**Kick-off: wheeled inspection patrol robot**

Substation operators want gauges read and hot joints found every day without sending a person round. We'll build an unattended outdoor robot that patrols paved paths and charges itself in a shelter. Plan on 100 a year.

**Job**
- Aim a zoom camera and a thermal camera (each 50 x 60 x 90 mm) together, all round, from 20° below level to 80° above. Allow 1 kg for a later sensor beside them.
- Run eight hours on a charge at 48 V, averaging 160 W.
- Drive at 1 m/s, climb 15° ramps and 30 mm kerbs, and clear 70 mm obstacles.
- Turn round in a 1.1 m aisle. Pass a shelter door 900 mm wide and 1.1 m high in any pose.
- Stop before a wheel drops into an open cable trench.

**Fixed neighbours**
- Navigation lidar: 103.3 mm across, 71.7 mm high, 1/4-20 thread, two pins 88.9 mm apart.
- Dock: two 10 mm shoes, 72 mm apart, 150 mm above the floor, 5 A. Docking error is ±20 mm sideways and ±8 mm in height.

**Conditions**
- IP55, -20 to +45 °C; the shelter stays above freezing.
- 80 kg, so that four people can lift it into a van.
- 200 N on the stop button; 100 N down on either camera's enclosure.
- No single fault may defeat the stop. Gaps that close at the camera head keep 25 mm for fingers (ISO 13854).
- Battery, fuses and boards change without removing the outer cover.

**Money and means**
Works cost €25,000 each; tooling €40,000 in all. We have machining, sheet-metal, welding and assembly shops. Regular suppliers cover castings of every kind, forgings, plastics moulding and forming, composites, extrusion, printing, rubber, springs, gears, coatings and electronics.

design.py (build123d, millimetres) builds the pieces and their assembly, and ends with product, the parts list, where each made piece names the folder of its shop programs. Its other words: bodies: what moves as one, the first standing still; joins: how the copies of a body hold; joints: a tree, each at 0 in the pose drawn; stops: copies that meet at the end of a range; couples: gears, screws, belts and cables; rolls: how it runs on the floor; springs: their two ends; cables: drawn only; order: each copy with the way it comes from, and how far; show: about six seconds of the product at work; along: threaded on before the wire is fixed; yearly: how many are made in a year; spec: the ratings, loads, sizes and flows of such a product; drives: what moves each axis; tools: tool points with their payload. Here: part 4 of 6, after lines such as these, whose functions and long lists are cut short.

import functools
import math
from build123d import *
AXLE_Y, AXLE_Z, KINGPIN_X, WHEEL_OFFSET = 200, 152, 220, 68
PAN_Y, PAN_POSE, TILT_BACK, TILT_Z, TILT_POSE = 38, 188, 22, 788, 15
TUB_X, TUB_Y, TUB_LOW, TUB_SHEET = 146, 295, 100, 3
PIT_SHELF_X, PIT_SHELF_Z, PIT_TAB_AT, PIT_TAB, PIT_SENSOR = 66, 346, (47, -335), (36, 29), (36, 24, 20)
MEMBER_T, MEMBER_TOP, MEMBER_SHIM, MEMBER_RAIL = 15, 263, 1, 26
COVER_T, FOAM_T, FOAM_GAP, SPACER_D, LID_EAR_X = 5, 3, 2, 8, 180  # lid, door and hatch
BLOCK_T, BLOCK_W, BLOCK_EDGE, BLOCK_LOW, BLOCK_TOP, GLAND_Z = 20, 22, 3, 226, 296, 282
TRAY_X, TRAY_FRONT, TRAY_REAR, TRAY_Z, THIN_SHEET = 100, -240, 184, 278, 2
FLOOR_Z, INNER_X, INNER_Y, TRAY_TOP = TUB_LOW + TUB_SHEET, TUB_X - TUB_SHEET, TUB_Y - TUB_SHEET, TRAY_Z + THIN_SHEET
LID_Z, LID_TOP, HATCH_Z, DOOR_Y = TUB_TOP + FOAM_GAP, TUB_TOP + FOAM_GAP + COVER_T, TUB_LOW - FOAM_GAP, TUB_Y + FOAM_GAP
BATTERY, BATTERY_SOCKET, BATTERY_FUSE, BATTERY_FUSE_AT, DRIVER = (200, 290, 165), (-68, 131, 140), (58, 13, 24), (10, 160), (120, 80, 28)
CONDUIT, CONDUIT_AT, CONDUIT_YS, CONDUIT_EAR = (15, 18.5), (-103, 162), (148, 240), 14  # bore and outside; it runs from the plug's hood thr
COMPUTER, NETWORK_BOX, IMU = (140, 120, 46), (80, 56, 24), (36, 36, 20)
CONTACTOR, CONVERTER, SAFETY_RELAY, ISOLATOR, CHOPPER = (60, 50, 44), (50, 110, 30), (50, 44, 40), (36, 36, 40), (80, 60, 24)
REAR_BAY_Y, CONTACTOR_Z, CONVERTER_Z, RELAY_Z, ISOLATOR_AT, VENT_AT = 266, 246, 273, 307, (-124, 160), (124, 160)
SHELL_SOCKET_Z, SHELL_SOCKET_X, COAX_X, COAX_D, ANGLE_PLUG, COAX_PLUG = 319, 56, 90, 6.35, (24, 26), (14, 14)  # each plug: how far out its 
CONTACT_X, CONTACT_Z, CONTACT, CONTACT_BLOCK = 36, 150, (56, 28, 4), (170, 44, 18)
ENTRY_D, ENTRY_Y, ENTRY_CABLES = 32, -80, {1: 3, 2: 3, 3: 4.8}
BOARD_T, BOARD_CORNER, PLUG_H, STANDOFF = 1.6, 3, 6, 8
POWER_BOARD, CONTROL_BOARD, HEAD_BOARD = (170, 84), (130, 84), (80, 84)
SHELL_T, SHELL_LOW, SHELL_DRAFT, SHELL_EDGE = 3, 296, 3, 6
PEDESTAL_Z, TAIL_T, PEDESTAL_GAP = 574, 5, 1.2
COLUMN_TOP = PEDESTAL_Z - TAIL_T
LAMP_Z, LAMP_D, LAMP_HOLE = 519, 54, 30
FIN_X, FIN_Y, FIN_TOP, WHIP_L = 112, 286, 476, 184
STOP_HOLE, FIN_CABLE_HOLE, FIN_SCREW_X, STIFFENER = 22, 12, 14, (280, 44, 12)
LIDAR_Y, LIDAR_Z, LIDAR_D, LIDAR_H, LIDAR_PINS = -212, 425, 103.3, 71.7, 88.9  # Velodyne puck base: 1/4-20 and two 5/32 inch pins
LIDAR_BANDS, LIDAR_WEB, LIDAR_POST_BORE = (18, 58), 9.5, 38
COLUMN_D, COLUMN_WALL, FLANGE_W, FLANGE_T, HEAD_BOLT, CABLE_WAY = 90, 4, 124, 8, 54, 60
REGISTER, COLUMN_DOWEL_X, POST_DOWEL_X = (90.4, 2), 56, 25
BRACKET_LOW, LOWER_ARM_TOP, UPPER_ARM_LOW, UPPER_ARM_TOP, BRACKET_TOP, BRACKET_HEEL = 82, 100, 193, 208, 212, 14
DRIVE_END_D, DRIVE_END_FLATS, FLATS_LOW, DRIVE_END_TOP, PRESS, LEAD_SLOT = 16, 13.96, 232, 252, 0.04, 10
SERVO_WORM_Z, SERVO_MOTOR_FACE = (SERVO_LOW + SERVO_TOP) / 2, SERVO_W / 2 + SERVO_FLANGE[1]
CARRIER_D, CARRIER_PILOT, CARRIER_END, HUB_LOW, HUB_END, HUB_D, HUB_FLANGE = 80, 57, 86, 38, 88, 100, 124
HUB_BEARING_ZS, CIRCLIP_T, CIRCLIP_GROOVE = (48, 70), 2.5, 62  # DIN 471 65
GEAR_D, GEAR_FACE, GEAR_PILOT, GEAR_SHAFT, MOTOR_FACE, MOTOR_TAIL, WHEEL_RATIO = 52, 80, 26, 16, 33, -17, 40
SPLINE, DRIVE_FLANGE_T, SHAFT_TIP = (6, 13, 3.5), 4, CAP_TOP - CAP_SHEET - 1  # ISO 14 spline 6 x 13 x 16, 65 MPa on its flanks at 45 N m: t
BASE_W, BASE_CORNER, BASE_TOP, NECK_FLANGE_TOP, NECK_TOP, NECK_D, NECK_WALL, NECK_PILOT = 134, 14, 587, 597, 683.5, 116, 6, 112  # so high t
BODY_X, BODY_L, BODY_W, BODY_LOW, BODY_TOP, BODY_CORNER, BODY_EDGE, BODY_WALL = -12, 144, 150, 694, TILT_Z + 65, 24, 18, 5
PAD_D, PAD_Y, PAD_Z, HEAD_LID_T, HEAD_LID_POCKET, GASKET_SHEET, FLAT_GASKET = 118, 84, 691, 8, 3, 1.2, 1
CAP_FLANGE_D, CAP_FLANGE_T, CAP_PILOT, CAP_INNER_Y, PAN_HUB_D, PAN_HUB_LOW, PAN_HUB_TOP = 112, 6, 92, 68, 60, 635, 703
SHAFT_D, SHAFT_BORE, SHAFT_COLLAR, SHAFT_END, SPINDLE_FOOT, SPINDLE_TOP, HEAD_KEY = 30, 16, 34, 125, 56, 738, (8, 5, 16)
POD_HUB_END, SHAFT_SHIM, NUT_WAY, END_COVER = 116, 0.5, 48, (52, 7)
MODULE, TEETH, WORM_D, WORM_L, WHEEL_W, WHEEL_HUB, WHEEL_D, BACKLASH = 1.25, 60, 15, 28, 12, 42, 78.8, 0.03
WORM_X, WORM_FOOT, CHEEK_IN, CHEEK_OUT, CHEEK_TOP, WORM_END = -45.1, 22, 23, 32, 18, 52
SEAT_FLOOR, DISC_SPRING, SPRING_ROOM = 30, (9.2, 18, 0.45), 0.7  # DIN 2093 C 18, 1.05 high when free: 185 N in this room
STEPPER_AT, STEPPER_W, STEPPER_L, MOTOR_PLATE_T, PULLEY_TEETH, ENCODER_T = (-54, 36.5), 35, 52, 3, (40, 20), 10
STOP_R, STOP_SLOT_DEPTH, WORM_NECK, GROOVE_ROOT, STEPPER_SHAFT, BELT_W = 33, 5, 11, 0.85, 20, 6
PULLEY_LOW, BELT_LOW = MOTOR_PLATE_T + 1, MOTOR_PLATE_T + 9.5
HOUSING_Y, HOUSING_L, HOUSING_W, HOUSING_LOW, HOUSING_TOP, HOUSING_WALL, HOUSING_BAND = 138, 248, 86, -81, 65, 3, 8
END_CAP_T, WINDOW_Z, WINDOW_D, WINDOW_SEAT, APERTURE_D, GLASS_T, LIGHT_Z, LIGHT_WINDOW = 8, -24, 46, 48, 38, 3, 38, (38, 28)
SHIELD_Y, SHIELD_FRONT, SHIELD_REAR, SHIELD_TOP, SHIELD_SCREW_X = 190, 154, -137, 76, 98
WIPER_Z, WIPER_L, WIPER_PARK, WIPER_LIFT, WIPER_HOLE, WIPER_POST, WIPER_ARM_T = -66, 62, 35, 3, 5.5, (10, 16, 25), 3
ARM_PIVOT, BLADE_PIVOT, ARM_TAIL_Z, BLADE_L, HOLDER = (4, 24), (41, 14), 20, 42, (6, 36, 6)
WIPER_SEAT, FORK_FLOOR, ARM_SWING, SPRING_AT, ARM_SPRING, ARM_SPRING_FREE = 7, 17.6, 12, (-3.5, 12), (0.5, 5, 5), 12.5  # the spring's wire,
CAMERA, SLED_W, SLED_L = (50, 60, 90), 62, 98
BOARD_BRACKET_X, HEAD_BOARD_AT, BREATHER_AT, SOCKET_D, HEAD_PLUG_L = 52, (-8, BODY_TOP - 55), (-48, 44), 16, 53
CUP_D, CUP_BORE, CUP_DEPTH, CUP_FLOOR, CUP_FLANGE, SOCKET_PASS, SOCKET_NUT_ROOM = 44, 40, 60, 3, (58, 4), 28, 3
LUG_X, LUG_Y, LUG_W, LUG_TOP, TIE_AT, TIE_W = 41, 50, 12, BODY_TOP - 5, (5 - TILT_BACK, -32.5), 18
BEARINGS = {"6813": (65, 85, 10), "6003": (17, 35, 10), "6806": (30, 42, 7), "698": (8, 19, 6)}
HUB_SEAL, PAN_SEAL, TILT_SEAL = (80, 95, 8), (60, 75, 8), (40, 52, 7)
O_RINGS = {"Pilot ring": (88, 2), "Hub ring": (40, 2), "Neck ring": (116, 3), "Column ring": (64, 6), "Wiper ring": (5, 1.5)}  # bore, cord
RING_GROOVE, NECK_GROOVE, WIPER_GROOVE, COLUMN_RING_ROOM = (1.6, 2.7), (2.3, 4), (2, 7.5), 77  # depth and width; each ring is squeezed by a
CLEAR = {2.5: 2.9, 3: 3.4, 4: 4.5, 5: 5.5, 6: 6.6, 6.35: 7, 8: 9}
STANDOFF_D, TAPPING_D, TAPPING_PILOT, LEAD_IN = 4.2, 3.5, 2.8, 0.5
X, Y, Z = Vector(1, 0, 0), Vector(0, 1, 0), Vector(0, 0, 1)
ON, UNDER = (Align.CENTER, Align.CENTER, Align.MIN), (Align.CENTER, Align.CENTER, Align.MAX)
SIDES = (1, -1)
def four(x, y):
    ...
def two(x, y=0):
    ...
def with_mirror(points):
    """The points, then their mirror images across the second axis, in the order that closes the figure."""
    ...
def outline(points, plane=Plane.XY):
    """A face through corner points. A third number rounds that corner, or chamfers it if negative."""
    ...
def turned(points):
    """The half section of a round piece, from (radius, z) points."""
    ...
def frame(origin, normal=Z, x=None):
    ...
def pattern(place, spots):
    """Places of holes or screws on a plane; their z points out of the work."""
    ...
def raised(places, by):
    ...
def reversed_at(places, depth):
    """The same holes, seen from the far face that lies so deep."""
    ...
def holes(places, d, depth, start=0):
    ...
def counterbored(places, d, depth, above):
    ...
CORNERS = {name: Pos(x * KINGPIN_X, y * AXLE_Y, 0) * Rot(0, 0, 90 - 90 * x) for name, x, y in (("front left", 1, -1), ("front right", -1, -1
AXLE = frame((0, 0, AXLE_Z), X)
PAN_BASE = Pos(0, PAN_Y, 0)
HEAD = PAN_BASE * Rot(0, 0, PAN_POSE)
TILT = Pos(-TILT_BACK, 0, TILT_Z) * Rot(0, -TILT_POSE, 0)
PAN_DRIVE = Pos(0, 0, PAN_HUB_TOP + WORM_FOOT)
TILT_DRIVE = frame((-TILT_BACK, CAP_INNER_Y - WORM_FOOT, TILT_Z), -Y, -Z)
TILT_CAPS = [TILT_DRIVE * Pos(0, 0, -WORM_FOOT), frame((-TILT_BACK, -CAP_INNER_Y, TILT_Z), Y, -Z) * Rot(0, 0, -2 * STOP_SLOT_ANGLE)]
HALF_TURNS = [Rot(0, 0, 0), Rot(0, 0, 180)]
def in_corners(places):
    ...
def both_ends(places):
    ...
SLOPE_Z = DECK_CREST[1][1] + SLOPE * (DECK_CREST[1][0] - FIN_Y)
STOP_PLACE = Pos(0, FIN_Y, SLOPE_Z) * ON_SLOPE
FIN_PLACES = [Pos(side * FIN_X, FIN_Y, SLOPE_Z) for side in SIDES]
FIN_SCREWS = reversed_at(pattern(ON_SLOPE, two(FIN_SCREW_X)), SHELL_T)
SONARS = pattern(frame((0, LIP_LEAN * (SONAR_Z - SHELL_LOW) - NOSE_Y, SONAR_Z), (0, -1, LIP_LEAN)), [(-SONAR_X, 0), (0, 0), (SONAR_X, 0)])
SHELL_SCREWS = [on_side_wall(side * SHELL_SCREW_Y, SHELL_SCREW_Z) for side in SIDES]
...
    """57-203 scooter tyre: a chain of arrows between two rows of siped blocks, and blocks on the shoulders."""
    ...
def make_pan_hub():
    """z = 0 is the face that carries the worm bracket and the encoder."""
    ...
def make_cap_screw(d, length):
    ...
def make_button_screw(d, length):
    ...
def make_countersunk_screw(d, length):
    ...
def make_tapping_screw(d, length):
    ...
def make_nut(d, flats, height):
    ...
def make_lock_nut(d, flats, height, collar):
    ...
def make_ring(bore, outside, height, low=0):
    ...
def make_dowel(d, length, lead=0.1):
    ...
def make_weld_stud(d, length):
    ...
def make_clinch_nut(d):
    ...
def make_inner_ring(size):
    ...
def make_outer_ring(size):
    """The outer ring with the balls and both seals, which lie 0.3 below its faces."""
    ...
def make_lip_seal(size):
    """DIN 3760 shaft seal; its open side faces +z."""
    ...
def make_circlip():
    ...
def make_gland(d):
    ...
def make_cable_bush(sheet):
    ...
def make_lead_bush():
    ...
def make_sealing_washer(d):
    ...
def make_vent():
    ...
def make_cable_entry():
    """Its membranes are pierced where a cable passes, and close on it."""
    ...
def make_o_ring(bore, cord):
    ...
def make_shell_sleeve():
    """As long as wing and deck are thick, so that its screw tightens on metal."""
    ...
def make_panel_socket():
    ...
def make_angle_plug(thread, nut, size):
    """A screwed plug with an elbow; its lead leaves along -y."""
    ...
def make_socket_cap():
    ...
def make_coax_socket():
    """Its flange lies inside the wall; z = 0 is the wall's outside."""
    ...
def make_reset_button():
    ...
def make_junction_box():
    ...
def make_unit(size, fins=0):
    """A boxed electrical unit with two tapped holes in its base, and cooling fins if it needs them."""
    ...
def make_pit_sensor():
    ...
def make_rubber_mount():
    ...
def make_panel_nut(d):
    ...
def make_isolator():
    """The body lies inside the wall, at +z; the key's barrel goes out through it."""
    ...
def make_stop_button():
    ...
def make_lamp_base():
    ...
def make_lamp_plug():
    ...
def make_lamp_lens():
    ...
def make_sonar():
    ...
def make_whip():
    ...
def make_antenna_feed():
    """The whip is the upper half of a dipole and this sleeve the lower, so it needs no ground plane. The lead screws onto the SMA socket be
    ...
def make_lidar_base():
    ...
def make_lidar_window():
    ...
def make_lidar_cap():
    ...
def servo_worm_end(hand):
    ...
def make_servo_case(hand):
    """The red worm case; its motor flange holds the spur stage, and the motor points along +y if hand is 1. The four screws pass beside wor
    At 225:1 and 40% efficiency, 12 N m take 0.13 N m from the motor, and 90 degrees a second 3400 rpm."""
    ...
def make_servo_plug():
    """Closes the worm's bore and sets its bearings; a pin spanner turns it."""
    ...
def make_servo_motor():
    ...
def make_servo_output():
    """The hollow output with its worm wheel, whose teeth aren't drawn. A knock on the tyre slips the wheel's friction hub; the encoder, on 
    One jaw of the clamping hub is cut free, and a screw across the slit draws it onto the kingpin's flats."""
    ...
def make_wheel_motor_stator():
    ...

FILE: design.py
def make_wheel_motor_rotor():
    with BuildPart() as rotor:
        revolve(turned([(0, MOTOR_TAIL - 21), (4, MOTOR_TAIL - 21), (4, MOTOR_TAIL + 6), (15.5, MOTOR_TAIL + 6), (15.5, MOTOR_FACE - 7), (4, MOTOR_FACE - 7), (4, MOTOR_FACE + 12), (0, MOTOR_FACE + 12)]), Axis.Z)
    return rotor.part


def make_wheel_brake():
    return make_ring(8.2, 44, 15, MOTOR_TAIL - 15)


def make_wheel_encoder():
    low = MOTOR_TAIL - 24
    with BuildPart() as encoder:
        revolve(turned([(0, low), (15, low, 2), (15, low + 9), (4.1, low + 9), (4.1, low + 2), (0, low + 2)]), Axis.Z)
    return encoder.part


def make_reducer_case():
    with BuildPart() as case:
        revolve(turned([(20, MOTOR_FACE), (GEAR_D / 2, MOTOR_FACE), (GEAR_D / 2, GEAR_FACE, -0.5), (GEAR_PILOT / 2 - 0.02, GEAR_FACE), (GEAR_PILOT / 2 - 0.02, GEAR_FACE + 3), (GEAR_SHAFT / 2 + 0.1, GEAR_FACE + 3), (GEAR_SHAFT / 2 + 0.1, GEAR_FACE - 14), (20, GEAR_FACE - 14)]), Axis.Z)
        holes(GEAR_SCREWS, 4, 9, CARRIER_END - GEAR_FACE)
    return case.part


def make_reducer_output():
    """The planet carriers and the splined output shaft, which a retaining ring holds in the case's own bearings; the gears' teeth aren't drawn."""
    with BuildPart() as output:
        revolve(turned([(4.5, MOTOR_FACE + 1), (19.5, MOTOR_FACE + 1), (19.5, GEAR_FACE - 14.5), (GEAR_SHAFT / 2, GEAR_FACE - 14.5), (GEAR_SHAFT / 2, CARRIER_END), (0, CARRIER_END), (0, MOTOR_FACE + 13), (4.5, MOTOR_FACE + 13)]), Axis.Z)
        add(make_ring(GEAR_SHAFT, GEAR_SHAFT + 5, 1, GEAR_FACE + 3.1))
        extrude(Pos(0, 0, CARRIER_END) * spline_section(0.08), SHAFT_TIP - CARRIER_END)
    return output.part


def make_stepper():
    with BuildPart() as stepper:
        extrude(outline([(x, y, -3) for x, y in four(STEPPER_W / 2, STEPPER_W / 2)]), -STEPPER_L)
        Cylinder(11, 2, align=ON)
        holes([Pos(0, 0, 2)], 5.2, 8)
        holes([Pos(0, 0, -6)], 22, STEPPER_L - 12)
        holes(STEPPER_SCREWS, 3, 6, MOTOR_PLATE_T)
    return stepper.part


def make_stepper_rotor():
    with BuildPart() as rotor:
        revolve(turned([(0, 6.5 - STEPPER_L), (10.8, 6.5 - STEPPER_L), (10.8, -6.5), (2.5, -6.5), (2.5, STEPPER_SHAFT, -0.3), (0, STEPPER_SHAFT)]), Axis.Z)
        with Locations((0, 3, MOTOR_PLATE_T)):
            Box(5, 2, STEPPER_SHAFT, align=ON, mode=Mode.SUBTRACT)
    return rotor.part


def belt_radius(teeth):
    return teeth / math.pi - 0.25


def pulley_screw(bore):
    return [frame((0, bore / 2 - 0.5 + 5, PULLEY_LOW + 3.5), Y)]


def make_pulley(teeth, bore):
    """GT2 pulley with a hub and a set screw; its teeth aren't drawn. z = 0 is the inner face of the motor plate."""
    r, hub = belt_radius(teeth), bore / 2 + 5
    with BuildPart() as pulley:
        revolve(turned([(bore / 2, PULLEY_LOW), (hub, PULLEY_LOW), (hub, BELT_LOW - 1.5), (r + 2, BELT_LOW - 1.5), (r + 2, BELT_LOW - 0.5), (r, BELT_LOW - 0.5), (r, BELT_LOW + BELT_W + 0.5), (r + 2, BELT_LOW + BELT_W + 0.5), (r + 2, BELT_LOW + BELT_W + 1.5), (bore / 2, BELT_LOW + BELT_W + 1.5)]), Axis.Z)
        holes(raised(pulley_screw(bore), 0.5), 3, 6)
    return pulley.part


def make_belt():
    centres = [Vector(WORM_X, 0), Vector(STEPPER_AT)]
    span = centres[1] - centres[0]
    with BuildPart() as belt:
        for grow, mode in ((1, Mode.ADD), (0, Mode.SUBTRACT)):
            radii = [belt_radius(teeth) + grow for teeth in PULLEY_TEETH]
            spread = math.degrees(math.acos((radii[0] - radii[1]) / span.length))
            normals = [span.normalized().rotate(Axis.Z, side * spread) for side in SIDES]
            ends = [[centre + normal * r for normal in normals] for centre, r in zip(centres, radii)]
            with BuildSketch(Plane.XZ.offset(CHEEK_OUT + BELT_LOW)):
                with BuildLine():
                    for centre, r, (a, b), way in zip(centres, radii, ends, (-1, 1)):
                        ThreePointArc(a, centre + span.normalized() * way * r, b)
                    for a, b in zip(*ends):
                        Line(a, b)
                make_face()
            extrude(amount=BELT_W, mode=mode)
    return belt.part


def make_encoder_stator():
    with BuildPart() as stator:
        add(make_ring(36.6, 60, ENCODER_T - 2))
        holes([Pos(0, 0, 0.5)], 44, 0.5)
        counterbored(ENCODER_SCREWS, 3, 4.5, 4)
    return stator.part


def make_encoder_rotor():
    with BuildPart() as rotor:
        revolve(turned([(SHAFT_D / 2, 0), (SHAFT_COLLAR / 2, 0), (SHAFT_COLLAR / 2, 1), (18, 1), (18, ENCODER_T), (SHAFT_D / 2, ENCODER_T)]), Axis.Z)
    return rotor.part


def make_shaft_nut():
    with BuildPart() as nut:
        add(make_ring(SHAFT_D, 45, 7))
        with PolarLocations(22.5, 4):
            Box(4, 5, 20, mode=Mode.SUBTRACT)
    return nut.part


def make_slip_ring_stator():
    with BuildPart() as stator:
        revolve(turned([(0, -24), (7.75, -24), (7.75, 0), (14.5, 0), (14.5, 2), (3.6, 2), (3.6, -20), (0, -20)]), Axis.Z)
        holes(raised(SLIP_RING_SCREWS, -SPINDLE_TOP), CLEAR[2.5], 2)
    return stator.part


def make_slip_ring_rotor():
    with BuildPart() as rotor:
        revolve(turned([(0, -19.8), (3.5, -19.8), (3.5, 14), (0, 14)]), Axis.Z)
        with Locations(*[(0, side * 3.5, 3) for side in SIDES]):
            Box(8, 2, 12, align=ON, mode=Mode.SUBTRACT)
    return rotor.part


def make_limit_switch():
    with BuildPart() as switch:
        extrude(outline([(x, y) for y, x in with_mirror([(4, SHAFT_COLLAR / 2 + 2), (4, LIMIT_SCREW[0].position.X + 5)])]), 7)
        holes(LIMIT_SCREW, CLEAR[3], 7)
    return switch.part


def make_camera(lens_d, lens_l):
    """A camera block behind its lens, in the frame of the housing's front cap."""
    with BuildPart() as camera:
        with BuildSketch(Plane((0, WINDOW_Z, -4 - lens_l))):
            RectangleRounded(*CAMERA[:2], 4)
        extrude(amount=lens_l - CAMERA[2])
        with Locations((0, WINDOW_Z, -4)):
            Cylinder(lens_d / 2, lens_l, align=UNDER)
        holes([Pos(0, WINDOW_Z, -4)], lens_d - 8, 2)
        holes(CAMERA_SCREWS, 3, 6)
    return camera.part


def make_window():
    return make_dowel(WINDOW_D, GLASS_T, 0.005)


def make_light_window():
    with BuildPart() as window:
        with BuildSketch():
            RectangleRounded(*LIGHT_WINDOW, 8)
        extrude(amount=GLASS_T)
    return window.part


def make_fill_light():
    with BuildPart() as light:
        with Locations((0, LIGHT_Z, 0)):
            Box(58, 26, THIN_SHEET, align=UNDER)
            Box(36, 26, 20, align=UNDER)
        holes(LIGHT_SCREWS, CLEAR[3], THIN_SHEET, -THIN_SHEET)
    return light.part


def make_wiper_motor():
    with BuildPart() as motor:
        with Locations((0, WIPER_Z, 0)):
            Box(34, 16, THIN_SHEET, align=UNDER)
            Cylinder(8, 45, align=UNDER)
        holes([Pos(0, WIPER_Z, 0)], 5.2, 10)
        holes(WIPER_SCREWS, CLEAR[3], THIN_SHEET, -THIN_SHEET)
    return motor.part


def make_wiper_shaft():
    with BuildPart() as shaft:
        with Locations((0, 0, WIPER_LIFT + WIPER_SEAT)):
            Cylinder(2.5, WIPER_LIFT + WIPER_SEAT + END_CAP_T + 9.8, align=UNDER)
        with Locations((0, -3, WIPER_LIFT)):
            Box(5, 2, WIPER_SEAT, align=ON, mode=Mode.SUBTRACT)
    return shaft.part


def make_blade_holder():
    width, length, height = HOLDER
    with BuildPart() as holder:
        with Locations((0, BLADE_PIVOT[0], BLADE_PIVOT[1] - 3)):
            Box(width, length, height, align=UNDER)
            Box(width, 8, 6, align=ON)
            Box(WIPER_ARM_T + 0.2, 8, 6, align=ON, mode=Mode.SUBTRACT)
        add(make_wiper_blade(), mode=Mode.SUBTRACT)
        holes([BLADE_PIN], 2, width)
    return holder.part


def make_wiper_blade():
    """The arm's spring lays its lip on the glass."""
    with BuildPart() as blade:
        extrude(outline(with_mirror([(0.4, 0), (1.5, 5), (1.5, 9)]), Plane.XZ.offset(-WIPER_L)), BLADE_L)
    return blade.part


# ---------------------------------------------------------------- where each copy stands, and the order of assembly
PLACES, BODIES, JOINS = {}, {"frame": []}, []
HERE = Location()
# A screw's locking patch also seals its thread. A "sealed" screw has that patch and an O-ring under its head, which isn't drawn
LOCKED, SEALED, PLAIN = ", thread lock", ", sealed", ""
SEALANT = "glue"  # a bead of MS polymer between screwed faces, which a knife parts again


def toward(place, way):
    return tuple(round(v, 4) for v in (place * Pos(way)).position - place.position)


def last(name):
    return f"{name}-{len(PLACES[name])}"


def stand(name, place, body, join=None):
    """Notes one copy's place and body, and its join (a way of joining and the other piece); gives the copy's name."""
    PLACES.setdefault(name, []).append(place)
    BODIES.setdefault(body, []).append(last(name))
    if join:
        JOINS.append([last(name), last(join[1]), join[0]])
    return last(name)


def fit_by(name, places, path, join=None):
    """Steps for copies that come round a corner; the path runs from each place outward."""
    return [{"put": [stand(name, place, "frame", join)], "path": [toward(place, path[0]), *path[1:]]} for place in places]


def fit(name, places, body="frame", way=Z, travel=40, join=None):
    """The steps that bring copies to their places, each along a way in its own frame."""
    steps = {}
    for place in places if isinstance(places, list) else [places]:
        steps.setdefault(toward(place, way), []).append(stand(name, place, body, join))
    return [{"put": names, "from": start, "travel": travel} for start, names in steps.items()]


def fit_unit(parts, place, way=Z, travel=40):
    """One step for the parts of a bought unit, each given as (piece, body) or (piece, body, join)."""
    return [{"put": [stand(name, place, *rest) for name, *rest in parts], "from": toward(place, way), "travel": travel}]


def bearing(size, place, inner_body, outer_body, way=Z, seat=None, journal=None):
    # Journals are a light k5 fit, and are drawn at their nominal size
    parts = [(f"Bearing {size} inner ring", inner_body, journal and ("press", journal)), (f"Bearing {size} outer ring", outer_body, seat and ("press", seat))]
    return fit_unit(parts, place, way)


def screws(kind, d, length, places, body="frame", note=LOCKED):
    return fit(f"{kind} M{d}x{length}{note}", places, body, travel=length + 8)


def pressed(*pairs):
    JOINS.extend([last(a), last(b), "press"] for a, b in pairs)


def group(name, steps, place=HERE, way=Z, travel=100):
    return [{"group": name, "steps": steps}, {"put": [f"@{name}"], "from": toward(place, way), "travel": travel}]


def boxed_unit(name, size, place, sheet, note=LOCKED, path=(60 * Z,)):
    return fit_by(name, [place], path) + screws("Button screw", 4, 10, raised(within(place, feet(size)), sheet), note=note)


def on_washers(name, d, places):
    return fit(f"Sealing washer {d}", places) + fit(name, raised(places, FLAT_GASKET))


def standoffs(size, place, sheet_name, body="frame"):
    return fit("Standoff", raised(pattern(place, board_holes(size)), -STANDOFF), body, -Z, 15, ("press", sheet_name))


def board(name, size, place, body="frame", travel=40):
    return fit(name, place, body, travel=travel) + screws("Button screw", 3, 6, raised(pattern(place, board_holes(size)), BOARD_T), body)


def under_cover(gasket, nuts, way):
    return fit(gasket, HERE, way=way) + fit("Cover spacer", reversed_at(nuts, TUB_SHEET), travel=10)


def chassis_steps():
    steps = fit("Tub", HERE) + fit("Front wall", HERE, travel=260, join=("weld", "Tub")) + fit("Rear wall", HERE, travel=260, join=("weld", "Tub"))
    steps += fit("Relief patch", RELIEF_PLACES, join=("weld", "Tub"))
    post_screws = [screw for post in POST_PLACES for screw in within(post, POST_SCREWS)]
    steps += fit("Clinch nut", LEDGE_NUTS + HATCH_NUTS + reversed_at(both_ends(SHELL_SCREWS), SHELL_T + TUB_SHEET), travel=10, join=("press", "Tub"))
    for end, wall, nuts in ((-1, "Front wall", WALL_NUTS[:2]), (1, "Rear wall", WALL_NUTS[2:])):
        steps += fit_by("Clinch nut", nuts, [10 * Z, (0, -end * 40, 0), (0, 0, 60)], ("press", wall))
    steps += fit_by("Clinch nut", reversed_at(post_screws, 10 + TUB_SHEET), [60 * Z, (0, 0, 130)], ("press", "Front wall"))
    steps += fit_by("Clinch nut", DOOR_NUTS, [60 * Z, (0, 0, 250)], ("press", "Rear wall"))
    steps += group("front plate", fit("Front plate", HERE, join=(SEALANT, "Front wall")) + fit("Weld stud", reversed_at(PLATE_STUDS, 0), join=("weld", "Front plate")), way=-Y)
    steps += fit("Lock nut M5", reversed_at(PLATE_STUDS, TUB_SHEET), travel=50)
    steps += fit("Nose post", POST_PLACES, way=-Y, join=(SEALANT, "Front wall")) + screws("Cap screw", 5, 16, post_screws, note=SEALED)
    pit = fit("Sensor bracket", HERE) + fit("Cable bush", JUNCTION_BUSH, join=("press", "Sensor bracket"))
    pit += fit("Junction box", JUNCTION_PLACE, way=-Y) + screws("Cap screw", 3, 8, raised(within(JUNCTION_PLACE, JUNCTION_SCREWS), THIN_SHEET))
    steps += group("pit sensors", pit + [step for place in PIT_PLACES for step in boxed_unit("Pit sensor", PIT_SENSOR, place, THIN_SHEET, path=[60 * Y])], way=-Y)
    steps += screws("Button screw", 4, 10, [screw for post, ear in zip(POST_PLACES, EAR_SCREWS) for screw in raised(within(post, ear), THIN_SHEET)])
    isolator, vent = [REAR_WALL * Pos(*ISOLATOR_AT) * Rot(0, 0, 90)], pattern(REAR_WALL, [VENT_AT])
    steps += fit_by("Isolator", isolator, [90 * Z, (0, 0, 200)]) + on_washers("Panel nut M22", STOP_HOLE, reversed_at(isolator, TUB_SHEET))
    steps += on_washers("Vent plug", 12, reversed_at(vent, TUB_SHEET)) + fit("Gland nut", vent)
    steps += on_washers("Panel socket", SOCKET_D, [*SHELL_SOCKETS, RELEASE_PLACE]) + on_washers("Reset button", SOCKET_D, [RESET_PLACE])
    steps += fit("Panel nut M16", reversed_at([*SHELL_SOCKETS, RELEASE_PLACE, RESET_PLACE], TUB_SHEET)) + fit("Socket cap", raised([RELEASE_PLACE], FLAT_GASKET))
    steps += fit_by("Antenna socket", COAX_SOCKETS, [-70 * Z, (0, 0, 60)]) + fit("Antenna socket nut", COAX_SOCKETS)
    for name, (size, place) in WALL_UNITS.items():
        steps += [{"put": [stand(name, place, "frame")], "path": [(0, -40, 0), (0, 0, 140)]}] + screws("Button screw", 4, 10, raised(within(place, feet(size)), TUB_SHEET), note=SEALED)
    steps += fit("Cable bush", reversed_at(in_corners(BLOCK_GLAND), BLOCK_T + TUB_SHEET), join=("press", "Tub"))  # the bushes' barbs aren't drawn
    steps += fit("Gland block", list(CORNERS.values()), way=X, join=(SEALANT, "Tub")) + screws("Cap screw", 4, 12, in_corners(BLOCK_SCREWS))

    rearmost, *others = [Pos(0, y, 0) for y in sorted(MEMBER_YS, reverse=True)]
    panel = fit("Board panel", HERE) + standoffs(POWER_BOARD, POWER_BOARD_PLACE, "Board panel") + standoffs(CONTROL_BOARD, CONTROL_BOARD_PLACE, "Board panel")
    steps += group("rear member", fit("Cross member", rearmost) + group("board panel", panel, way=Y) + screws("Button screw", 4, 10, PANEL_SCREWS), travel=250)
    steps += fit("Cross member", others, travel=250) + fit("Member shim", both_ends([rearmost, *others]), travel=250)
    steps += fit("Keel", HALF_TURNS, way=-Z, join=(SEALANT, "Tub")) + screws("Countersunk screw", 5, 25, both_ends(KEEL_SCREWS), note=SEALED)
    dock = fit("Plug plate", HERE) + fit("Battery plug", HERE, way=-Y) + screws("Button screw", 4, 10, BATTERY_PLUG_SCREWS)
    dock += fit("Conduit", frame((CONDUIT_AT[0], CONDUIT_YS[0], CONDUIT_AT[1]), Y), join=("press", "Battery plug"))
    steps += group("battery plug", dock, way=-Y) + fit("Button screw M4x10" + LOCKED, PLUG_PLATE_SCREWS, travel=60)
    for place in DRIVER_PLACES:  # each slides along its wall for the last 12 mm, which takes a rear one behind the battery's plug
        steps += boxed_unit("Motor driver", DRIVER, place, TUB_SHEET, SEALED, [0.5 * Z, (0, -math.copysign(12, place.position.Y), 0), toward(place, 60 * Z)])
    steps += boxed_unit("Brake chopper", CHOPPER, CHOPPER_PLACE, TUB_SHEET, SEALED)
    return steps + on_washers("Cable gland M16", 16, LEAD_GLANDS) + fit("Panel nut M16", reversed_at(LEAD_GLANDS, TUB_SHEET))


def corner_steps(corner, at):
    knuckle, wheel, rotor, axle = f"{corner} knuckle", f"{corner} wheel", f"{corner} rotor", at * AXLE
    hand, width = math.copysign(1, -at.position.X * at.position.Y), BEARINGS["6003"][2]

    bracket = fit("Corner bracket", at, join=(SEALANT, "Tub")) + bearing("6003", at * Pos(0, 0, LOWER_ARM_TOP - width), knuckle, "frame", seat="Corner bracket")
    bracket += screws("Cap screw", 8, 16, within(at, STEER_STOP_SCREW))
    bracket += fit("Dowel 5x16", raised(within(at, ARM_DOWELS), -8), join=("press", "Corner bracket"))
    bracket += fit("Dowel 6x24", raised(within(at, CORNER_DOWELS), -12), way=-Z, join=("press", "Corner bracket"))
    steps = group(f"{corner} bracket", bracket, at, X) + screws("Cap screw", 8, 35, within(at, CORNER_BOLTS), note=SEALED)

    gearmotor = [(name, knuckle) for name in ("Wheel reducer case", "Wheel motor stator", "Wheel brake", "Wheel encoder")] + [("Wheel motor rotor", rotor), ("Wheel reducer output", wheel)]
    stub = fit("Carrier", axle, knuckle) + fit_unit(gearmotor, axle, -Z, 100) + screws("Countersunk screw", 4, 12, within(axle, GEAR_SCREWS), knuckle)
    hub = fit("Hub", axle, wheel)
    for z, way in zip(HUB_BEARING_ZS, (-Z, Z)):
        hub += bearing("6813", axle * Pos(0, 0, z), knuckle, wheel, way, "Hub")
        pressed(("Bearing 6813 inner ring", "Carrier"))
    hub += fit("Hub seal", axle * Pos(0, 0, HUB_LOW), wheel, -Z, join=("press", "Hub"))
    stub += group(f"{corner} hub", hub, axle) + fit("Circlip", axle * Pos(0, 0, HUB_BEARING_ZS[1] + BEARINGS["6813"][2]), knuckle, join=("snap", "Carrier"))
    stub += fit("Drive flange", axle, wheel) + screws("Cap screw", 4, 12, within(axle, DRIVE_FLANGE_SCREWS), wheel)

    swivel = fit("Knuckle", at, knuckle) + fit("Lower kingpin", at, knuckle, -Z, join=("press", "Knuckle"))
    pressed(("Bearing 6003 inner ring", "Lower kingpin"))
    swivel += group(f"{corner} stub axle", stub, axle) + screws("Cap screw", 5, 45, within(axle, CARRIER_SCREWS), knuckle)
    swivel += fit("Upper kingpin", at, knuckle) + screws("Countersunk screw", 4, 12, within(at, KINGPIN_SCREWS), knuckle)  # the lead's contacts go into their plug last, inside the tub
    swivel += fit("Lead bush", at * KINGPIN_MOUTHS[0], knuckle, join=("press", "Upper kingpin"))
    steps += group(f"{corner} swivel", swivel, travel=260)

    arm = fit("Upper arm", at) + bearing("6003", at * Pos(0, 0, UPPER_ARM_LOW), knuckle, "frame", -Z, "Upper arm", "Upper kingpin")
    steps += [{"group": f"{corner} arm", "steps": arm}, {"put": [f"@{corner} arm"], "path": [(0, 0, DRIVE_END_TOP + 2 - UPPER_ARM_LOW), toward(at, 160 * X)]}]
    steps += screws("Cap screw", 6, 20, within(at, ARM_SCREWS))
    case = "Steering servo case, right-handed" if hand > 0 else "Steering servo case, left-handed"
    servo = [stand(case, at, "frame"), stand("Steering servo output", at, knuckle, ("clamp", "Upper kingpin")), stand("Steering servo plug", at * servo_worm_end(hand), "frame"),
             stand("Steering servo motor", at * frame((SERVO_MOTOR_X, hand * SERVO_MOTOR_FACE, SERVO_MOTOR_Z), hand * Y), "frame")]
    under_ledge = [(DRIVE_END_TOP - 3 - UPPER_ARM_TOP) * Z, -3 * X, 4.5 * Z, -14 * hand * Y, 160 * X]  # the motor's tail slides in under the tub's ledge
    steps += [{"put": servo, "path": [toward(at, move) for move in under_ledge]}] + screws("Cap screw", 4, 40, within(at, SERVO_SCREWS)) + screws("Cap screw", 5, 16, within(at, PINCH_SCREW), knuckle)
    steps += on_washers("Cable gland M12", 12, within(at, BLOCK_GLAND))

    rim = fit("Inner rim", axle, wheel) + fit("Tyre", axle * Pos(0, 0, WHEEL_OFFSET), wheel, travel=70) + fit("Outer rim", axle, wheel) + screws("Cap screw", 5, 10, within(axle, RIM_SCREWS), wheel)
    steps += group(f"{corner} rim", rim, axle) + screws("Cap screw", 6, 20, within(axle, WHEEL_BOLTS), wheel)
    cap = fit("Hub cap", axle, wheel) + fit("Cap ring", axle, wheel, -Z, join=("glue", "Hub cap"))
    return steps + group(f"{corner} cap", cap, axle)

def electrics_steps():
    tray = fit("Tray", HERE)
    for name, (size, at) in TRAY_UNITS.items():
        tray += boxed_unit(name, size, Pos(*at, TRAY_TOP), THIN_SHEET)
    steps = fit("Rubber mount", MOUNTS) + group("tray", tray) + fit("Lock nut M5", raised(MOUNTS, TRAY_TOP - MEMBER_TOP))

    column = fit("Column flange", COLUMN_PLACE) + fit("Column tube", COLUMN_PLACE * Pos(0, 0, FLANGE_T - REGISTER[1]), join=("weld", "Column flange"))
    column += fit("Column flange", PAN_BASE * frame((0, 0, COLUMN_TOP), -Z), way=-Z, join=("weld", "Column tube"))
    lidar_at = Pos(0, LIDAR_Y, LIDAR_Z)
    lidar = fit("Lidar post", LIDAR_POST_PLACE) + fit("Dowel 4x12", pattern(lidar_at * Pos(0, 0, -7), two(LIDAR_PINS / 2)), join=("press", "Lidar post"))
    lidar += fit_unit([(f"Lidar {part}", "frame") for part in ("base", "window", "cap")], lidar_at) + fit("Lidar screw", reversed_at([lidar_at], LIDAR_WEB), travel=90)
    lid = fit("Lid", HERE)
    for name, place, dowels in (("Dowel 5x12", COLUMN_PLACE, COLUMN_DOWELS), ("Dowel 4x12", LIDAR_POST_PLACE, POST_DOWELS)):
        lid += fit(name, reversed_at(within(place, dowels), -COVER_T), join=("press", "Lid"))
    lid += group("column", column) + screws("Button screw", 6, 12, COLUMN_SCREWS)
    JOINS.append(["Column flange-1", "Lid-1", SEALANT])
    lid += group("lidar", lidar) + screws("Button screw", 5, 16, raised(within(LIDAR_POST_PLACE, LIDAR_POST_SCREWS), COVER_T), note=SEALED)
    lid += fit("Cable entry", Pos(0, ENTRY_Y, LID_TOP), join=("snap", "Lid"))
    return steps + under_cover("Lid gasket", LID_NUTS, Z) + group("lid", lid) + screws("Button screw", 5, 16, cover_screws(LID_NUTS), note=SEALED)


def service_steps():
    """The boards go in through the rear door and the battery through the floor, last of all; with the robot on stands they come out again, and the rest stays whole."""
    steps = board("Power board", POWER_BOARD, POWER_BOARD_PLACE, travel=160) + board("Controller board", CONTROL_BOARD, CONTROL_BOARD_PLACE, travel=160)
    contacts = within(CONTACT_BLOCK_PLACE, CONTACT_PLACES)
    door = fit("Door", HERE) + fit("Door bush", reversed_at(contacts, CONTACT_BLOCK[2] + COVER_T), join=("press", "Door")) + fit("Contact block", CONTACT_BLOCK_PLACE, join=(SEALANT, "Door"))
    door += screws("Button screw", 5, 16, raised(within(CONTACT_BLOCK_PLACE, CONTACT_BLOCK_SCREWS), COVER_T), note=PLAIN)
    for contact in contacts:
        door += fit("Charging contact", contact, join=(SEALANT, "Contact block")) + screws("Countersunk screw", 4, 12, within(contact, CONTACT_SCREWS), note=PLAIN)
    steps += under_cover("Door gasket", DOOR_NUTS, Y) + [{"group": "door", "steps": door}, {"put": ["@door"], "path": [(0, 20, 0), (0, 0, -20), (0, 100, 0)]}]
    steps += screws("Button screw", 5, 16, cover_screws(DOOR_NUTS), note=SEALED)
    battery = fit("Hatch", HERE) + fit("Battery", HERE) + screws("Button screw", 5, 16, BATTERY_SCREWS, note=SEALED)
    battery += fit("Battery fuse", HERE, way=Y) + screws("Countersunk screw", 4, 20, FUSE_SCREWS, note=PLAIN)
    battery += fit("Hatch gasket", HERE, travel=200, join=("glue", "Hatch")) + fit("Cover spacer", reversed_at(HATCH_NUTS + HATCH_THREADS, TUB_SHEET), way=-Z, travel=10, join=("glue", "Hatch"))
    steps += group("battery", battery, way=-Z, travel=200) + fit("Hatch catch", HALF_TURNS, way=-Z) + screws("Button screw", 5, 12, both_ends(CATCH_PIVOT))
    return steps + screws("Button screw", 5, 16, cover_screws(HATCH_NUTS), note=SEALED) + screws("Button screw", 5, 20, cover_screws(HATCH_THREADS), note=SEALED)


def through_sleeves(places, length, note):
    return fit("Shell sleeve", raised(places, SHELL_T), travel=15) + screws("Button screw", 5, length, raised(places, SHELL_T + 1), note=note)


def shell_steps():
    """Every lead of the shell ends in a plug on the rear wall, which a hand reaches from below; the lamp is plugged in before the pedestal comes right down."""
    shell = fit("Deck", HERE) + fit("Deck stiffener", STOP_PLACE * Pos(0, 0, -SHELL_T), way=-Z)
    for turn in HALF_TURNS:
        inside = reversed_at(within(turn, WING_SCREWS), SHELL_T)
        shell += fit("Wing", turn, way=X) + through_sleeves(within(turn, WING_SCREWS), 16, PLAIN) + fit("Large washer", inside, travel=15) + fit("Lock nut M5", raised(inside, 1.2), travel=15)
    shell += fit("Lidar collar", HERE, join=("glue", "Deck"))
    pedestal = fit("Pedestal front", HERE) + fit("Tail plate", HERE, join=("weld", "Pedestal front"))
    for half in ("Pedestal left", "Pedestal right"):
        pedestal += fit(half, HERE, way=Y, join=("weld", "Pedestal front"))
        JOINS.append([last(half), "Tail plate-1", "weld"])
    JOINS.append(["Pedestal left-1", "Pedestal right-1", "weld"])
    pedestal += fit_unit([("Lamp base", "frame"), ("Lamp lens", "frame", ("press", "Lamp base")), ("Lamp plug", "frame")], LAMP_PLACE, travel=60)
    pedestal += fit_by("Panel nut M30", reversed_at([LAMP_PLACE], THIN_SHEET), [40 * Z, (0, 0, -120)])
    for place in FIN_PLACES:
        tip = place * Pos(0, 0, FIN_TOP - SLOPE_Z)
        antenna = fit("Antenna fin", place) + fit("Antenna feed", tip, way=-Z, travel=100, join=("glue", "Antenna fin")) + fit("Whip antenna", tip)
        shell += group(last("Antenna fin"), antenna) + fit("Tapping screw", raised(within(place, FIN_SCREWS), THIN_SHEET))
    shell += fit("Emergency stop button", STOP_PLACE) + fit("Panel nut M22", reversed_at([STOP_PLACE], SHELL_T + THIN_SHEET))
    shell += fit("Ultrasonic sensor", both_ends(SONARS), join=(SEALANT, "Deck"))
    steps = group("shell", shell, travel=300) + through_sleeves(both_ends(SHELL_SCREWS), 12, LOCKED)
    for name, sockets in (("Shell plug", raised(SHELL_SOCKETS, FLAT_GASKET)), ("Antenna plug", COAX_SOCKETS)):
        steps += fit_by(name, sockets, [12 * Z, (0, 0, -90)])
    return steps + group("pedestal", pedestal, travel=180)


def worm_drive(axis, at, wheel_angle):
    """Worm, belt and stepper on their bracket; the worm is turned to mesh with a wheel that stands at that angle."""
    worm_body, rotor = f"{axis} worm", f"{axis} rotor"
    worm_at, stepper_at = at * WORM_AXIS * Rot(0, 0, TEETH * wheel_angle), at * STEPPER_AXES[axis]
    middles = [Pos(WORM_X, -CHEEK_OUT - out) for out in (MOTOR_PLATE_T / 2, BELT_LOW + BELT_W / 2)]
    plate_at, belt_at = [at * middle * Rot(0, 0, PLATE_TURNS[axis]) * middle.inverse() for middle in middles]
    worm = fit("Worm", worm_at, worm_body)
    for z, way in zip(WORM_JOURNALS, (Z, -Z)):
        worm += bearing("698", worm_at * Pos(0, 0, z), worm_body, "head", way, journal="Worm")
    steps = fit("Worm bracket", at, "head") + fit("Disc spring", worm_at * Pos(0, 0, SEAT_FLOOR - SPRING_ROOM), "head", -Z, 80) + group(f"{axis} worm", worm, at, -Y)
    steps += fit("Motor plate", plate_at, "head", -Y.rotate(Axis.Z, PLATE_TURNS[axis])) + screws("Button screw", 3, 8, within(at, MOTOR_PLATE_SCREWS), "head")
    steps += fit_unit([("Stepper motor", "head"), ("Stepper rotor", rotor)], stepper_at, -Z) + screws("Button screw", 3, 8, within(stepper_at, STEPPER_SCREWS), "head")
    for name, place, body, bore in (("Worm pulley", worm_at * Pos(0, 0, -CHEEK_OUT) * Rot(180, 0, 0), worm_body, BEARINGS["698"][0]), ("Motor pulley", stepper_at, rotor, 5)):
        steps += fit(name, place, body) + screws("Set screw", 3, 5, within(place, pulley_screw(bore)), body)
    return steps + [{"put": [stand("Belt", belt_at, "head")], "in_place": "wound"}]


def housing_steps(side, along, housing_at):
    tilt, housing = HEAD * TILT, "Camera housing" if side > 0 else "Zoom camera housing"
    front, rear = [HEAD * HOUSINGS * Pos(0, side * HOUSING_Y, 0) * end for end in HOUSING_ENDS]
    cap_at, rear_at = raised([front, rear], FLAT_GASKET)
    hub = group(f"hub {side}", fit("Housing hub", along, "cameras") + fit("Hub ring", along * Pos(0, 0, HUB_RING_Z), "cameras"), along, -Z)
    hub = fit(housing, housing_at, "cameras") + hub + screws("Countersunk screw", 4, 12, within(along, HUB_SCREWS), "cameras") + screws("Cap screw", 4, 12, within(along, TILT_STOP_SCREW), "cameras")
    steps = fit("Shaft spacer", along, "cameras", travel=60) + fit("Key 8x5x16", tilt * ALONG_SHAFT[0] * SHAFT_KEYS[1 if side > 0 else 2], "cameras", travel=10)
    steps += group(f"housing {side}", hub, along) + fit("Shaft nut", along * Pos(0, 0, POD_HUB_END), "cameras", travel=80)
    steps += fit("End cover", along * Pos(0, 0, HOUSING_Y + HOUSING_W / 2), "cameras", join=("press", housing))

    kind = "Thermal" if side > 0 else "Zoom"
    cap = fit(f"{kind} cap", cap_at, "cameras") + fit(f"{kind} window", cap_at * Pos(0, WINDOW_Z, END_CAP_T - GLASS_T), "cameras", join=("glue", f"{kind} cap"))
    cap += fit("Camera sled", cap_at, "cameras", -Z) + screws("Button screw", 3, 6, raised(within(cap_at, SLED_SCREWS), THIN_SHEET), "cameras")
    cap += fit(f"{kind} camera", cap_at, "cameras", -Z, 110) + screws("Button screw", 3, 6, raised(within(cap_at, CAMERA_SCREWS), THIN_SHEET), "cameras")
    if side < 0:
        wiper_at = cap_at * WIPER_PLACE
        cap += fit("Light window", cap_at * Pos(0, LIGHT_Z, END_CAP_T - GLASS_T), "cameras", join=("glue", "Zoom cap"))
        cap += fit("Fill light", cap_at, "cameras", -Z, 110) + screws("Button screw", 3, 6, raised(within(cap_at, LIGHT_SCREWS), THIN_SHEET), "cameras")
        cap += fit("Wiper ring", raised(within(cap_at, WIPER_RING_SEAT), -WIPER_GROOVE[0] / 2), "cameras")
        motor = fit("Wiper motor", cap_at, "cameras", -Z, 110)
        motor[0]["put"].append(stand("Wiper shaft", wiper_at, "wiper"))
        cap += motor + screws("Button screw", 3, 6, raised(within(cap_at, WIPER_SCREWS), THIN_SHEET), "cameras")
        arm = fit("Wiper arm", wiper_at, "wiper arm") + fit_unit([("Blade holder", "wiper arm"), ("Wiper blade", "wiper arm")], wiper_at, -Z)
        arm += fit("Dowel 2x6", reversed_at([wiper_at * BLADE_PIN], 0), "wiper arm", -Z, join=("press", "Blade holder"))
        post = fit("Wiper post", wiper_at, "wiper") + fit("Wiper spring", wiper_at * Pos(0, *SPRING_AT), "wiper") + group("wiper arm", arm, wiper_at)
        cap += group("wiper", post + fit("Dowel 2x10", reversed_at([wiper_at * ARM_PIN], 0), "wiper", -Z, join=("press", "Wiper post")), wiper_at)
        cap += screws("Set screw", 3, 5, within(wiper_at, WIPER_SET_SCREW), "wiper")
    steps += fit("Cap gasket", [front, rear], "cameras") + group(f"{kind} cap", cap, cap_at, travel=120) + fit("Rear cap", rear_at, "cameras")
    steps += screws("Cap screw", 3, 12, within(cap_at, END_SCREWS) + within(rear_at, END_SCREWS), "cameras")

    seats, gap = within(housing_at, SHIELD_SCREWS), SHIELD_Y - HOUSING_Y - HOUSING_W / 2
    for height, places in zip(SHIELD_GAPS, SHIELD_BUFFERS):
        steps += fit(f"Buffer {height:g}", within(housing_at, places), "cameras", -Z, join=("glue", housing))
    steps += fit("Shield spacer", seats, "cameras") + fit("Left shield" if side > 0 else "Right shield", HEAD * HOUSINGS, "cameras", side * Y)
    return steps + screws("Button screw", 4, 16, raised(seats, gap), "cameras")


def head_steps():
    hub_at, pan, tilt, shaft_at = HEAD * Pos(0, 0, PAN_HUB_TOP), HEAD * PAN_DRIVE, HEAD * TILT_DRIVE, HEAD * TILT * ALONG_SHAFT[0]
    width, fixed = BEARINGS["6806"][2], PAN_BASE * PAN_DRIVE
    hub = fit("Pan hub", hub_at, "head") + fit("Pilot ring", hub_at * Pos(0, 0, PAN_RING_Z), "head")
    hub += bearing("6806", HEAD * Pos(0, 0, PAN_HUB_LOW + 1), "frame", "head", -Z, "Pan hub") + fit("Pan sleeve", PAN_BASE, travel=70)
    hub += bearing("6806", hub_at * Pos(0, 0, -width), "frame", "head", Z, "Pan hub")
    head = fit("Head body", HEAD, "head") + fit("Vent patch", reversed_at(within(HEAD, BREATHER), BODY_WALL + 1), "head", travel=160, join=("glue", "Head body"))
    head += group("pan hub", hub, way=-Z) + screws("Countersunk screw", 4, 12, within(hub_at, PAN_HUB_SCREWS), "head")
    head += fit("Pan spindle", PAN_BASE, way=-Z, travel=130)
    JOINS.extend([f"Bearing 6806 inner ring-{k}", "Pan spindle-1", "press"] for k in (1, 2))
    encoder = fit("Axis encoder", hub_at, "head")
    encoder[0]["put"].append(stand("Axis encoder rotor", hub_at, "frame"))
    head += encoder + screws("Cap screw", 3, 10, within(hub_at, ENCODER_SCREWS), "head")
    head += fit("Key 8x5x16", fixed * WORM_WHEEL_KEY, travel=6) + fit("Worm wheel", fixed) + fit("Shaft nut", fixed * Pos(0, 0, WHEEL_W / 2))
    slip_ring = PAN_BASE * Pos(0, 0, SPINDLE_TOP)
    ring = fit("Slip ring", slip_ring)
    ring[0]["put"].append(stand("Slip ring rotor", HEAD * Pos(0, 0, SPINDLE_TOP), "head"))
    head += ring + screws("Cap screw", 2.5, 6, within(PAN_BASE, SLIP_RING_SCREWS))
    head += [{"group": "pan drive", "steps": worm_drive("pan", pan, -PAN_POSE)}, {"put": ["@pan drive"], "path": [toward(HEAD, -7 * X), (0, 0, 150)]}]
    head += screws("Cap screw", 4, 20, within(hub_at, PAN_FOOT_SCREWS), "head", SEALED)
    head += fit("Slip ring arm", pan, "head", travel=15) + screws("Button screw", 3, 6, raised(within(pan, RING_ARM_SCREWS), THIN_SHEET), "head")

    # The board goes in while both side bores are open to a hand, and its low plugs are mated now
    bracket = fit("Board bracket", HEAD, "head") + standoffs(HEAD_BOARD, HEAD * HEAD_BOARD_PLACE, "Board bracket", "head") + board("Head board", HEAD_BOARD, HEAD * HEAD_BOARD_PLACE, "head")
    head += group("head board", bracket, travel=120) + screws("Button screw", 3, 8, within(HEAD, BOARD_BRACKET_SCREWS), "head")

    wheel_angle, caps = 90 + TILT_POSE, within(HEAD, TILT_CAPS)
    shaft = fit("Tilt shaft", shaft_at, "cameras") + fit("Magnet", shaft_at * MAGNET_PLACE * Pos(0, 0, -3.5), "cameras", join=("glue", "Tilt shaft"))
    shaft += fit("Key 8x5x16", shaft_at * SHAFT_KEYS[0], "cameras") + fit("Worm wheel", tilt * Rot(0, 0, wheel_angle), "cameras", -Z, 90)
    shaft += fit("Slot grommet", shaft_at * CABLE_SLOT_PLACE, "cameras", join=("press", "Tilt shaft"))
    head += group("tilt shaft", shaft, HEAD, Y, 230)
    head += fit("Shaft shim", caps[1], "cameras", -Z, 70)  # picked from 0.2 to 0.8 thick, so that the bearings have neither play nor load
    for name, at in zip(("Drive cap", "Idle cap"), caps):
        cap = fit(name, at, "head") + bearing("6806", at * Pos(0, 0, -width), "cameras", "head", Z, name, "Tilt shaft") + fit("Tilt seal", at * Pos(0, 0, -CAP_DEPTH), "head", -Z, join=("press", name))
        cap += fit("Pilot ring", at * Pos(0, 0, CAP_RING_Z), "head")
        if name == "Drive cap":
            cap += fit_unit([("Axis encoder", "head"), ("Axis encoder rotor", "cameras")], at) + screws("Cap screw", 3, 10, within(at, ENCODER_SCREWS), "head")
        else:
            switches = within(at, LIMIT_PLACES)
            cap += fit("Limit switch", switches, "head") + screws("Button screw", 3, 12, [switch * LIMIT_SCREW[0] for switch in switches], "head")
        head += group(name, cap, at, -Z, 70) + screws("Countersunk screw", 4, 12, within(at, CAP_SCREWS), "head")
    head += group("tilt drive", worm_drive("tilt", tilt, wheel_angle)) + screws("Cap screw", 4, 25, within(caps[0], CAP_FOOT_SCREWS), "head", SEALED)

    head += [{"put": [stand("Cable tie", HEAD * Pos(*TIE_AT, LUG_TOP), "head", ("tie", "Board bracket"))], "in_place": "tied"}]
    head += fit("Head gasket", HEAD, "head") + fit("Head lid spacer", within(HEAD, HEAD_SPACER_PLACES), "head", travel=10)
    head += fit("Head lid", HEAD, "head") + screws("Cap screw", 4, 12, within(HEAD, HEAD_LID_SCREWS), "head")

    neck = fit("Neck", PAN_BASE) + fit("Pan seal", reversed_at([PAN_BASE * Pos(0, 0, NECK_TOP)], 0), way=-Z, join=("press", "Neck"))
    base = fit("Base plate", PAN_BASE) + fit("Neck ring", PAN_BASE * Pos(0, 0, BASE_TOP - NECK_GROOVE[0] / 2))
    base += fit("Dowel 5x16", raised(within(PAN_BASE * Pos(0, 0, PEDESTAL_Z), COLUMN_DOWELS), -6), join=("press", "Base plate"))
    head += group("neck", neck, way=-Z) + group("base plate", base, way=-Z) + screws("Cap screw", 5, 16, within(PAN_BASE, SPINDLE_SCREWS))
    socket_at = PAN_BASE * SOCKET_PLACE
    cup = fit("Socket cup", PAN_BASE) + fit("Head socket", socket_at, way=-Z, travel=CUP_DEPTH + 20) + fit("Panel nut M16", socket_at)
    head += group("socket cup", cup, way=-Z, travel=20) + screws("Cap screw", 3, 10, within(PAN_BASE, CUP_SCREWS)) + fit("Head plug", raised([socket_at], SOCKET_NUT_ROOM))
    steps = fit("Column ring", PAN_BASE * Pos(0, 0, COLUMN_TOP + TAIL_T / 2)) + group("head", head, travel=150)
    for bolt in HEAD_BOLTS:
        outward = (2 * bolt.position.X, 2 * bolt.position.Y, 0)
        steps += fit_by("Washer M6", [PAN_BASE * bolt], [5 * Z, outward]) + fit_by("Hex bolt M6x40" + LOCKED, raised([PAN_BASE * bolt], 1.6), [42 * Z, outward])
    for side, along, housing in zip(SIDES, ALONG_SHAFT, HOUSING_PLACES):
        steps += housing_steps(side, HEAD * TILT * along, HEAD * HOUSINGS * housing)
    return steps


ORDER = chassis_steps() + [step for corner, at in CORNERS.items() for step in corner_steps(corner, at)] + electrics_steps() + shell_steps() + head_steps() + service_steps()


def copies(name, piece):
    return [place * piece for place in PLACES[name]]


if __name__ == "__main__":
    assembly = Compound(children=[
        *copies("Tub", make_tub()),  # Tub
        *copies("Front wall", make_front_wall()),  # Front wall
        *copies("Rear wall", make_rear_wall()),  # Rear wall
        *copies("Relief patch", make_relief_patch()),  # Relief patch
        *copies("Clinch nut", make_clinch_nut(5)),  # Clinch nut
        *copies("Front plate", make_front_plate()),  # Front plate
        *copies("Weld stud", make_weld_stud(5, 12)),  # Weld stud
        *copies("Lock nut M5", make_lock_nut(5, 8, 4.7, 6.2)),  # Lock nut M5
        *copies("Nose post", make_nose_post()),  # Nose post
        *copies("Cap screw M5x16, sealed", make_cap_screw(5, 16)),  # Cap screw M5x16, sealed
        *copies("Sensor bracket", make_sensor_bracket()),  # Sensor bracket
        *copies("Junction box", make_junction_box()),  # Junction box
        *copies("Cap screw M3x8, thread lock", make_cap_screw(3, 8)),  # Cap screw M3x8, thread lock
        *copies("Pit sensor", make_pit_sensor()),  # Pit sensor
        *copies("Button screw M4x10, thread lock", make_button_screw(4, 10)),  # Button screw M4x10, thread lock
        *copies("Isolator", make_isolator()),  # Isolator
        *copies("Sealing washer 22", make_sealing_washer(STOP_HOLE)),  # Sealing washer 22
        *copies("Panel nut M22", make_panel_nut(STOP_HOLE)),  # Panel nut M22
        *copies("Sealing washer 12", make_sealing_washer(12)),  # Sealing washer 12
        *copies("Vent plug", make_vent()),  # Vent plug
        *copies("Gland nut", make_nut(12, 15, 4)),  # Gland nut
        *copies("Sealing washer 16", make_sealing_washer(16)),  # Sealing washer 16
        *copies("Panel socket", make_panel_socket()),  # Panel socket
        *copies("Reset button", make_reset_button()),  # Reset button
        *copies("Panel nut M16", make_nut(SOCKET_D, 19, 4)),  # Panel nut M16
        *copies("Socket cap", make_socket_cap()),  # Socket cap
        *copies("Antenna socket", make_coax_socket()),  # Antenna socket
        *copies("Antenna socket nut", make_nut(COAX_D, 9, 2)),  # Antenna socket nut
        *copies("Contactor", make_unit(CONTACTOR)),  # Contactor
        *copies("Button screw M4x10, sealed", make_button_screw(4, 10)),  # Button screw M4x10, sealed
        *copies("Safety relay", make_unit(SAFETY_RELAY)),  # Safety relay
        *copies("Converter", make_unit(CONVERTER, 5)),  # Converter
        *copies("Cable bush", make_cable_bush(TUB_SHEET)),  # Cable bush
        *copies("Board panel", make_board_panel()),  # Board panel
        *copies("Standoff", make_ring(3, STANDOFF_D, STANDOFF)),  # Standoff
        *copies("Cross member", make_cross_member()),  # Cross member
        *copies("Member shim", make_member_shim()),  # Member shim
        *copies("Keel", make_keel()),  # Keel
        *copies("Countersunk screw M5x25, sealed", make_countersunk_screw(5, 25)),  # Countersunk screw M5x25, sealed
        *copies("Motor driver", make_unit(DRIVER, 11)),  # Motor driver
        *copies("Brake chopper", make_unit(CHOPPER, 7)),  # Brake chopper
        *copies("Cable gland M12", make_gland(12)),  # Cable gland M12
        *copies("Cable gland M16", make_gland(16)),  # Cable gland M16
        *copies("Corner bracket", make_corner_bracket()),  # Corner bracket
        *copies("Bearing 6003 inner ring", make_inner_ring("6003")),  # Bearing 6003 inner ring
        *copies("Bearing 6003 outer ring", make_outer_ring("6003")),  # Bearing 6003 outer ring
        *copies("Cap screw M8x16, thread lock", make_cap_screw(8, 16)),  # Cap screw M8x16, thread lock
        *copies("Dowel 5x16", make_dowel(5, 16)),  # Dowel 5x16
        *copies("Dowel 6x24", make_dowel(6, 24)),  # Dowel 6x24
        *copies("Cap screw M8x35, sealed", make_cap_screw(8, 35)),  # Cap screw M8x35, sealed
        *copies("Carrier", make_carrier()),  # Carrier
        *copies("Wheel reducer case", make_reducer_case()),  # Wheel reducer case
        *copies("Wheel motor stator", make_wheel_motor_stator()),  # Wheel motor stator
        *copies("Wheel brake", make_wheel_brake()),  # Wheel brake
        *copies("Wheel encoder", make_wheel_encoder()),  # Wheel encoder
        *copies("Wheel motor rotor", make_wheel_motor_rotor()),  # Wheel motor rotor
        *copies("Wheel reducer output", make_reducer_output()),  # Wheel reducer output
        *copies("Countersunk screw M4x12, thread lock", make_countersunk_screw(4, 12)),  # Countersunk screw M4x12, thread lock
        *copies("Hub", make_hub()),  # Hub
        *copies("Bearing 6813 inner ring", make_inner_ring("6813")),  # Bearing 6813 inner ring
        *copies("Bearing 6813 outer ring", make_outer_ring("6813")),  # Bearing 6813 outer ring
        *copies("Hub seal", make_lip_seal(HUB_SEAL)),  # Hub seal
        *copies("Circlip", make_circlip()),  # Circlip
        *copies("Drive flange", make_drive_flange()),  # Drive flange
        *copies("Cap screw M4x12, thread lock", make_cap_screw(4, 12)),  # Cap screw M4x12, thread lock
        *copies("Knuckle", make_knuckle()),  # Knuckle
        *copies("Lower kingpin", make_lower_kingpin()),  # Lower kingpin
        *copies("Upper kingpin", make_upper_kingpin()),  # Upper kingpin
        *copies("Lead bush", make_lead_bush()),  # Lead bush
        *copies("Cap screw M5x45, thread lock", make_cap_screw(5, 45)),  # Cap screw M5x45, thread lock

        *copies("Upper arm", make_upper_arm()),  # Upper arm
        *copies("Cap screw M6x20, thread lock", make_cap_screw(6, 20)),  # Cap screw M6x20, thread lock
        *copies("Gland block", make_gland_block()),  # Gland block
        *copies("Steering servo case, right-handed", make_servo_case(1)),  # Steering servo case, right-handed
        *copies("Steering servo output", make_servo_output()),  # Steering servo output
        *copies("Steering servo motor", make_servo_motor()),  # Steering servo motor
        *copies("Steering servo plug", make_servo_plug()),  # Steering servo plug
        *copies("Cap screw M4x40, thread lock", make_cap_screw(4, 40)),  # Cap screw M4x40, thread lock
        *copies("Inner rim", make_inner_rim()),  # Inner rim
        *copies("Tyre", make_tyre()),  # Tyre
        *copies("Outer rim", make_outer_rim()),  # Outer rim
        *copies("Cap screw M5x10, thread lock", make_cap_screw(5, 10)),  # Cap screw M5x10, thread lock
        *copies("Hub cap", make_hub_cap()),  # Hub cap
        *copies("Cap ring", make_cap_ring()),  # Cap ring
        *copies("Steering servo case, left-handed", make_servo_case(-1)),  # Steering servo case, left-handed
        *copies("Tray", make_tray()),  # Tray
        *copies("Computer", make_unit(COMPUTER, 13)),  # Computer
        *copies("Ethernet switch", make_unit(NETWORK_BOX)),  # Ethernet switch
        *copies("Radio", make_unit(NETWORK_BOX)),  # Radio
        *copies("Inertial unit", make_unit(IMU)),  # Inertial unit
        *copies("Rubber mount", make_rubber_mount()),  # Rubber mount
        *copies("Column flange", make_column_flange()),  # Column flange
        *copies("Column tube", make_column_tube()),  # Column tube
        *copies("Lidar post", make_lidar_post()),  # Lidar post
        *copies("Dowel 4x12", make_dowel(4, 12)),  # Dowel 4x12
        *copies("Dowel 5x12", make_dowel(5, 12)),  # Dowel 5x12
        *copies("Lidar base", make_lidar_base()),  # Lidar base
        *copies("Lidar window", make_lidar_window()),  # Lidar window
        *copies("Lidar cap", make_lidar_cap()),  # Lidar cap
        *copies("Lidar screw", make_cap_screw(6.35, 15.9)),  # Lidar screw
        *copies("Lid", make_lid()),  # Lid
        *copies("Button screw M6x12, thread lock", make_button_screw(6, 12)),  # Button screw M6x12, thread lock
        *copies("Button screw M5x16, sealed", make_button_screw(5, 16)),  # Button screw M5x16, sealed
        *copies("Cable entry", make_cable_entry()),  # Cable entry
        *copies("Lid gasket", make_lid_gasket()),  # Lid gasket
        *copies("Cover spacer", make_ring(5.3, SPACER_D, FOAM_GAP)),  # Cover spacer
        *copies("Deck", make_deck()),  # Deck
        *copies("Deck stiffener", make_deck_stiffener()),  # Deck stiffener
        *copies("Wing", make_wing()),  # Wing
        *copies("Shell sleeve", make_shell_sleeve()),  # Shell sleeve
        *copies("Button screw M5x16", make_button_screw(5, 16)),  # Button screw M5x16
        *copies("Large washer", make_ring(5.3, 15, 1.2)),  # Large washer
        *copies("Lidar collar", make_lidar_collar()),  # Lidar collar
        *copies("Pedestal front", make_pedestal_front()),  # Pedestal front
        *copies("Tail plate", make_tail_plate()),  # Tail plate
        *copies("Pedestal left", make_pedestal_left()),  # Pedestal left
        *copies("Pedestal right", make_pedestal_right()),  # Pedestal right
        *copies("Lamp base", make_lamp_base()),  # Lamp base
        *copies("Lamp lens", make_lamp_lens()),  # Lamp lens
        *copies("Lamp plug", make_lamp_plug()),  # Lamp plug
        *copies("Panel nut M30", make_panel_nut(LAMP_HOLE)),  # Panel nut M30
        *copies("Antenna fin", make_antenna_fin()),  # Antenna fin
        *copies("Tapping screw", make_tapping_screw(TAPPING_D, 13)),  # Tapping screw
        *copies("Antenna feed", make_antenna_feed()),  # Antenna feed
        *copies("Whip antenna", make_whip()),  # Whip antenna
        *copies("Emergency stop button", make_stop_button()),  # Emergency stop button
        *copies("Ultrasonic sensor", make_sonar()),  # Ultrasonic sensor
        *copies("Shell plug", make_angle_plug(12, 15, ANGLE_PLUG)),  # Shell plug
        *copies("Antenna plug", make_angle_plug(COAX_D, 9, COAX_PLUG)),  # Antenna plug
        *copies("Button screw M5x12, thread lock", make_button_screw(5, 12)),  # Button screw M5x12, thread lock
        *copies("Pan hub", make_pan_hub()),  # Pan hub
        *copies("Pilot ring", make_o_ring(*O_RINGS["Pilot ring"])),  # Pilot ring
        *copies("Bearing 6806 inner ring", make_inner_ring("6806")),  # Bearing 6806 inner ring
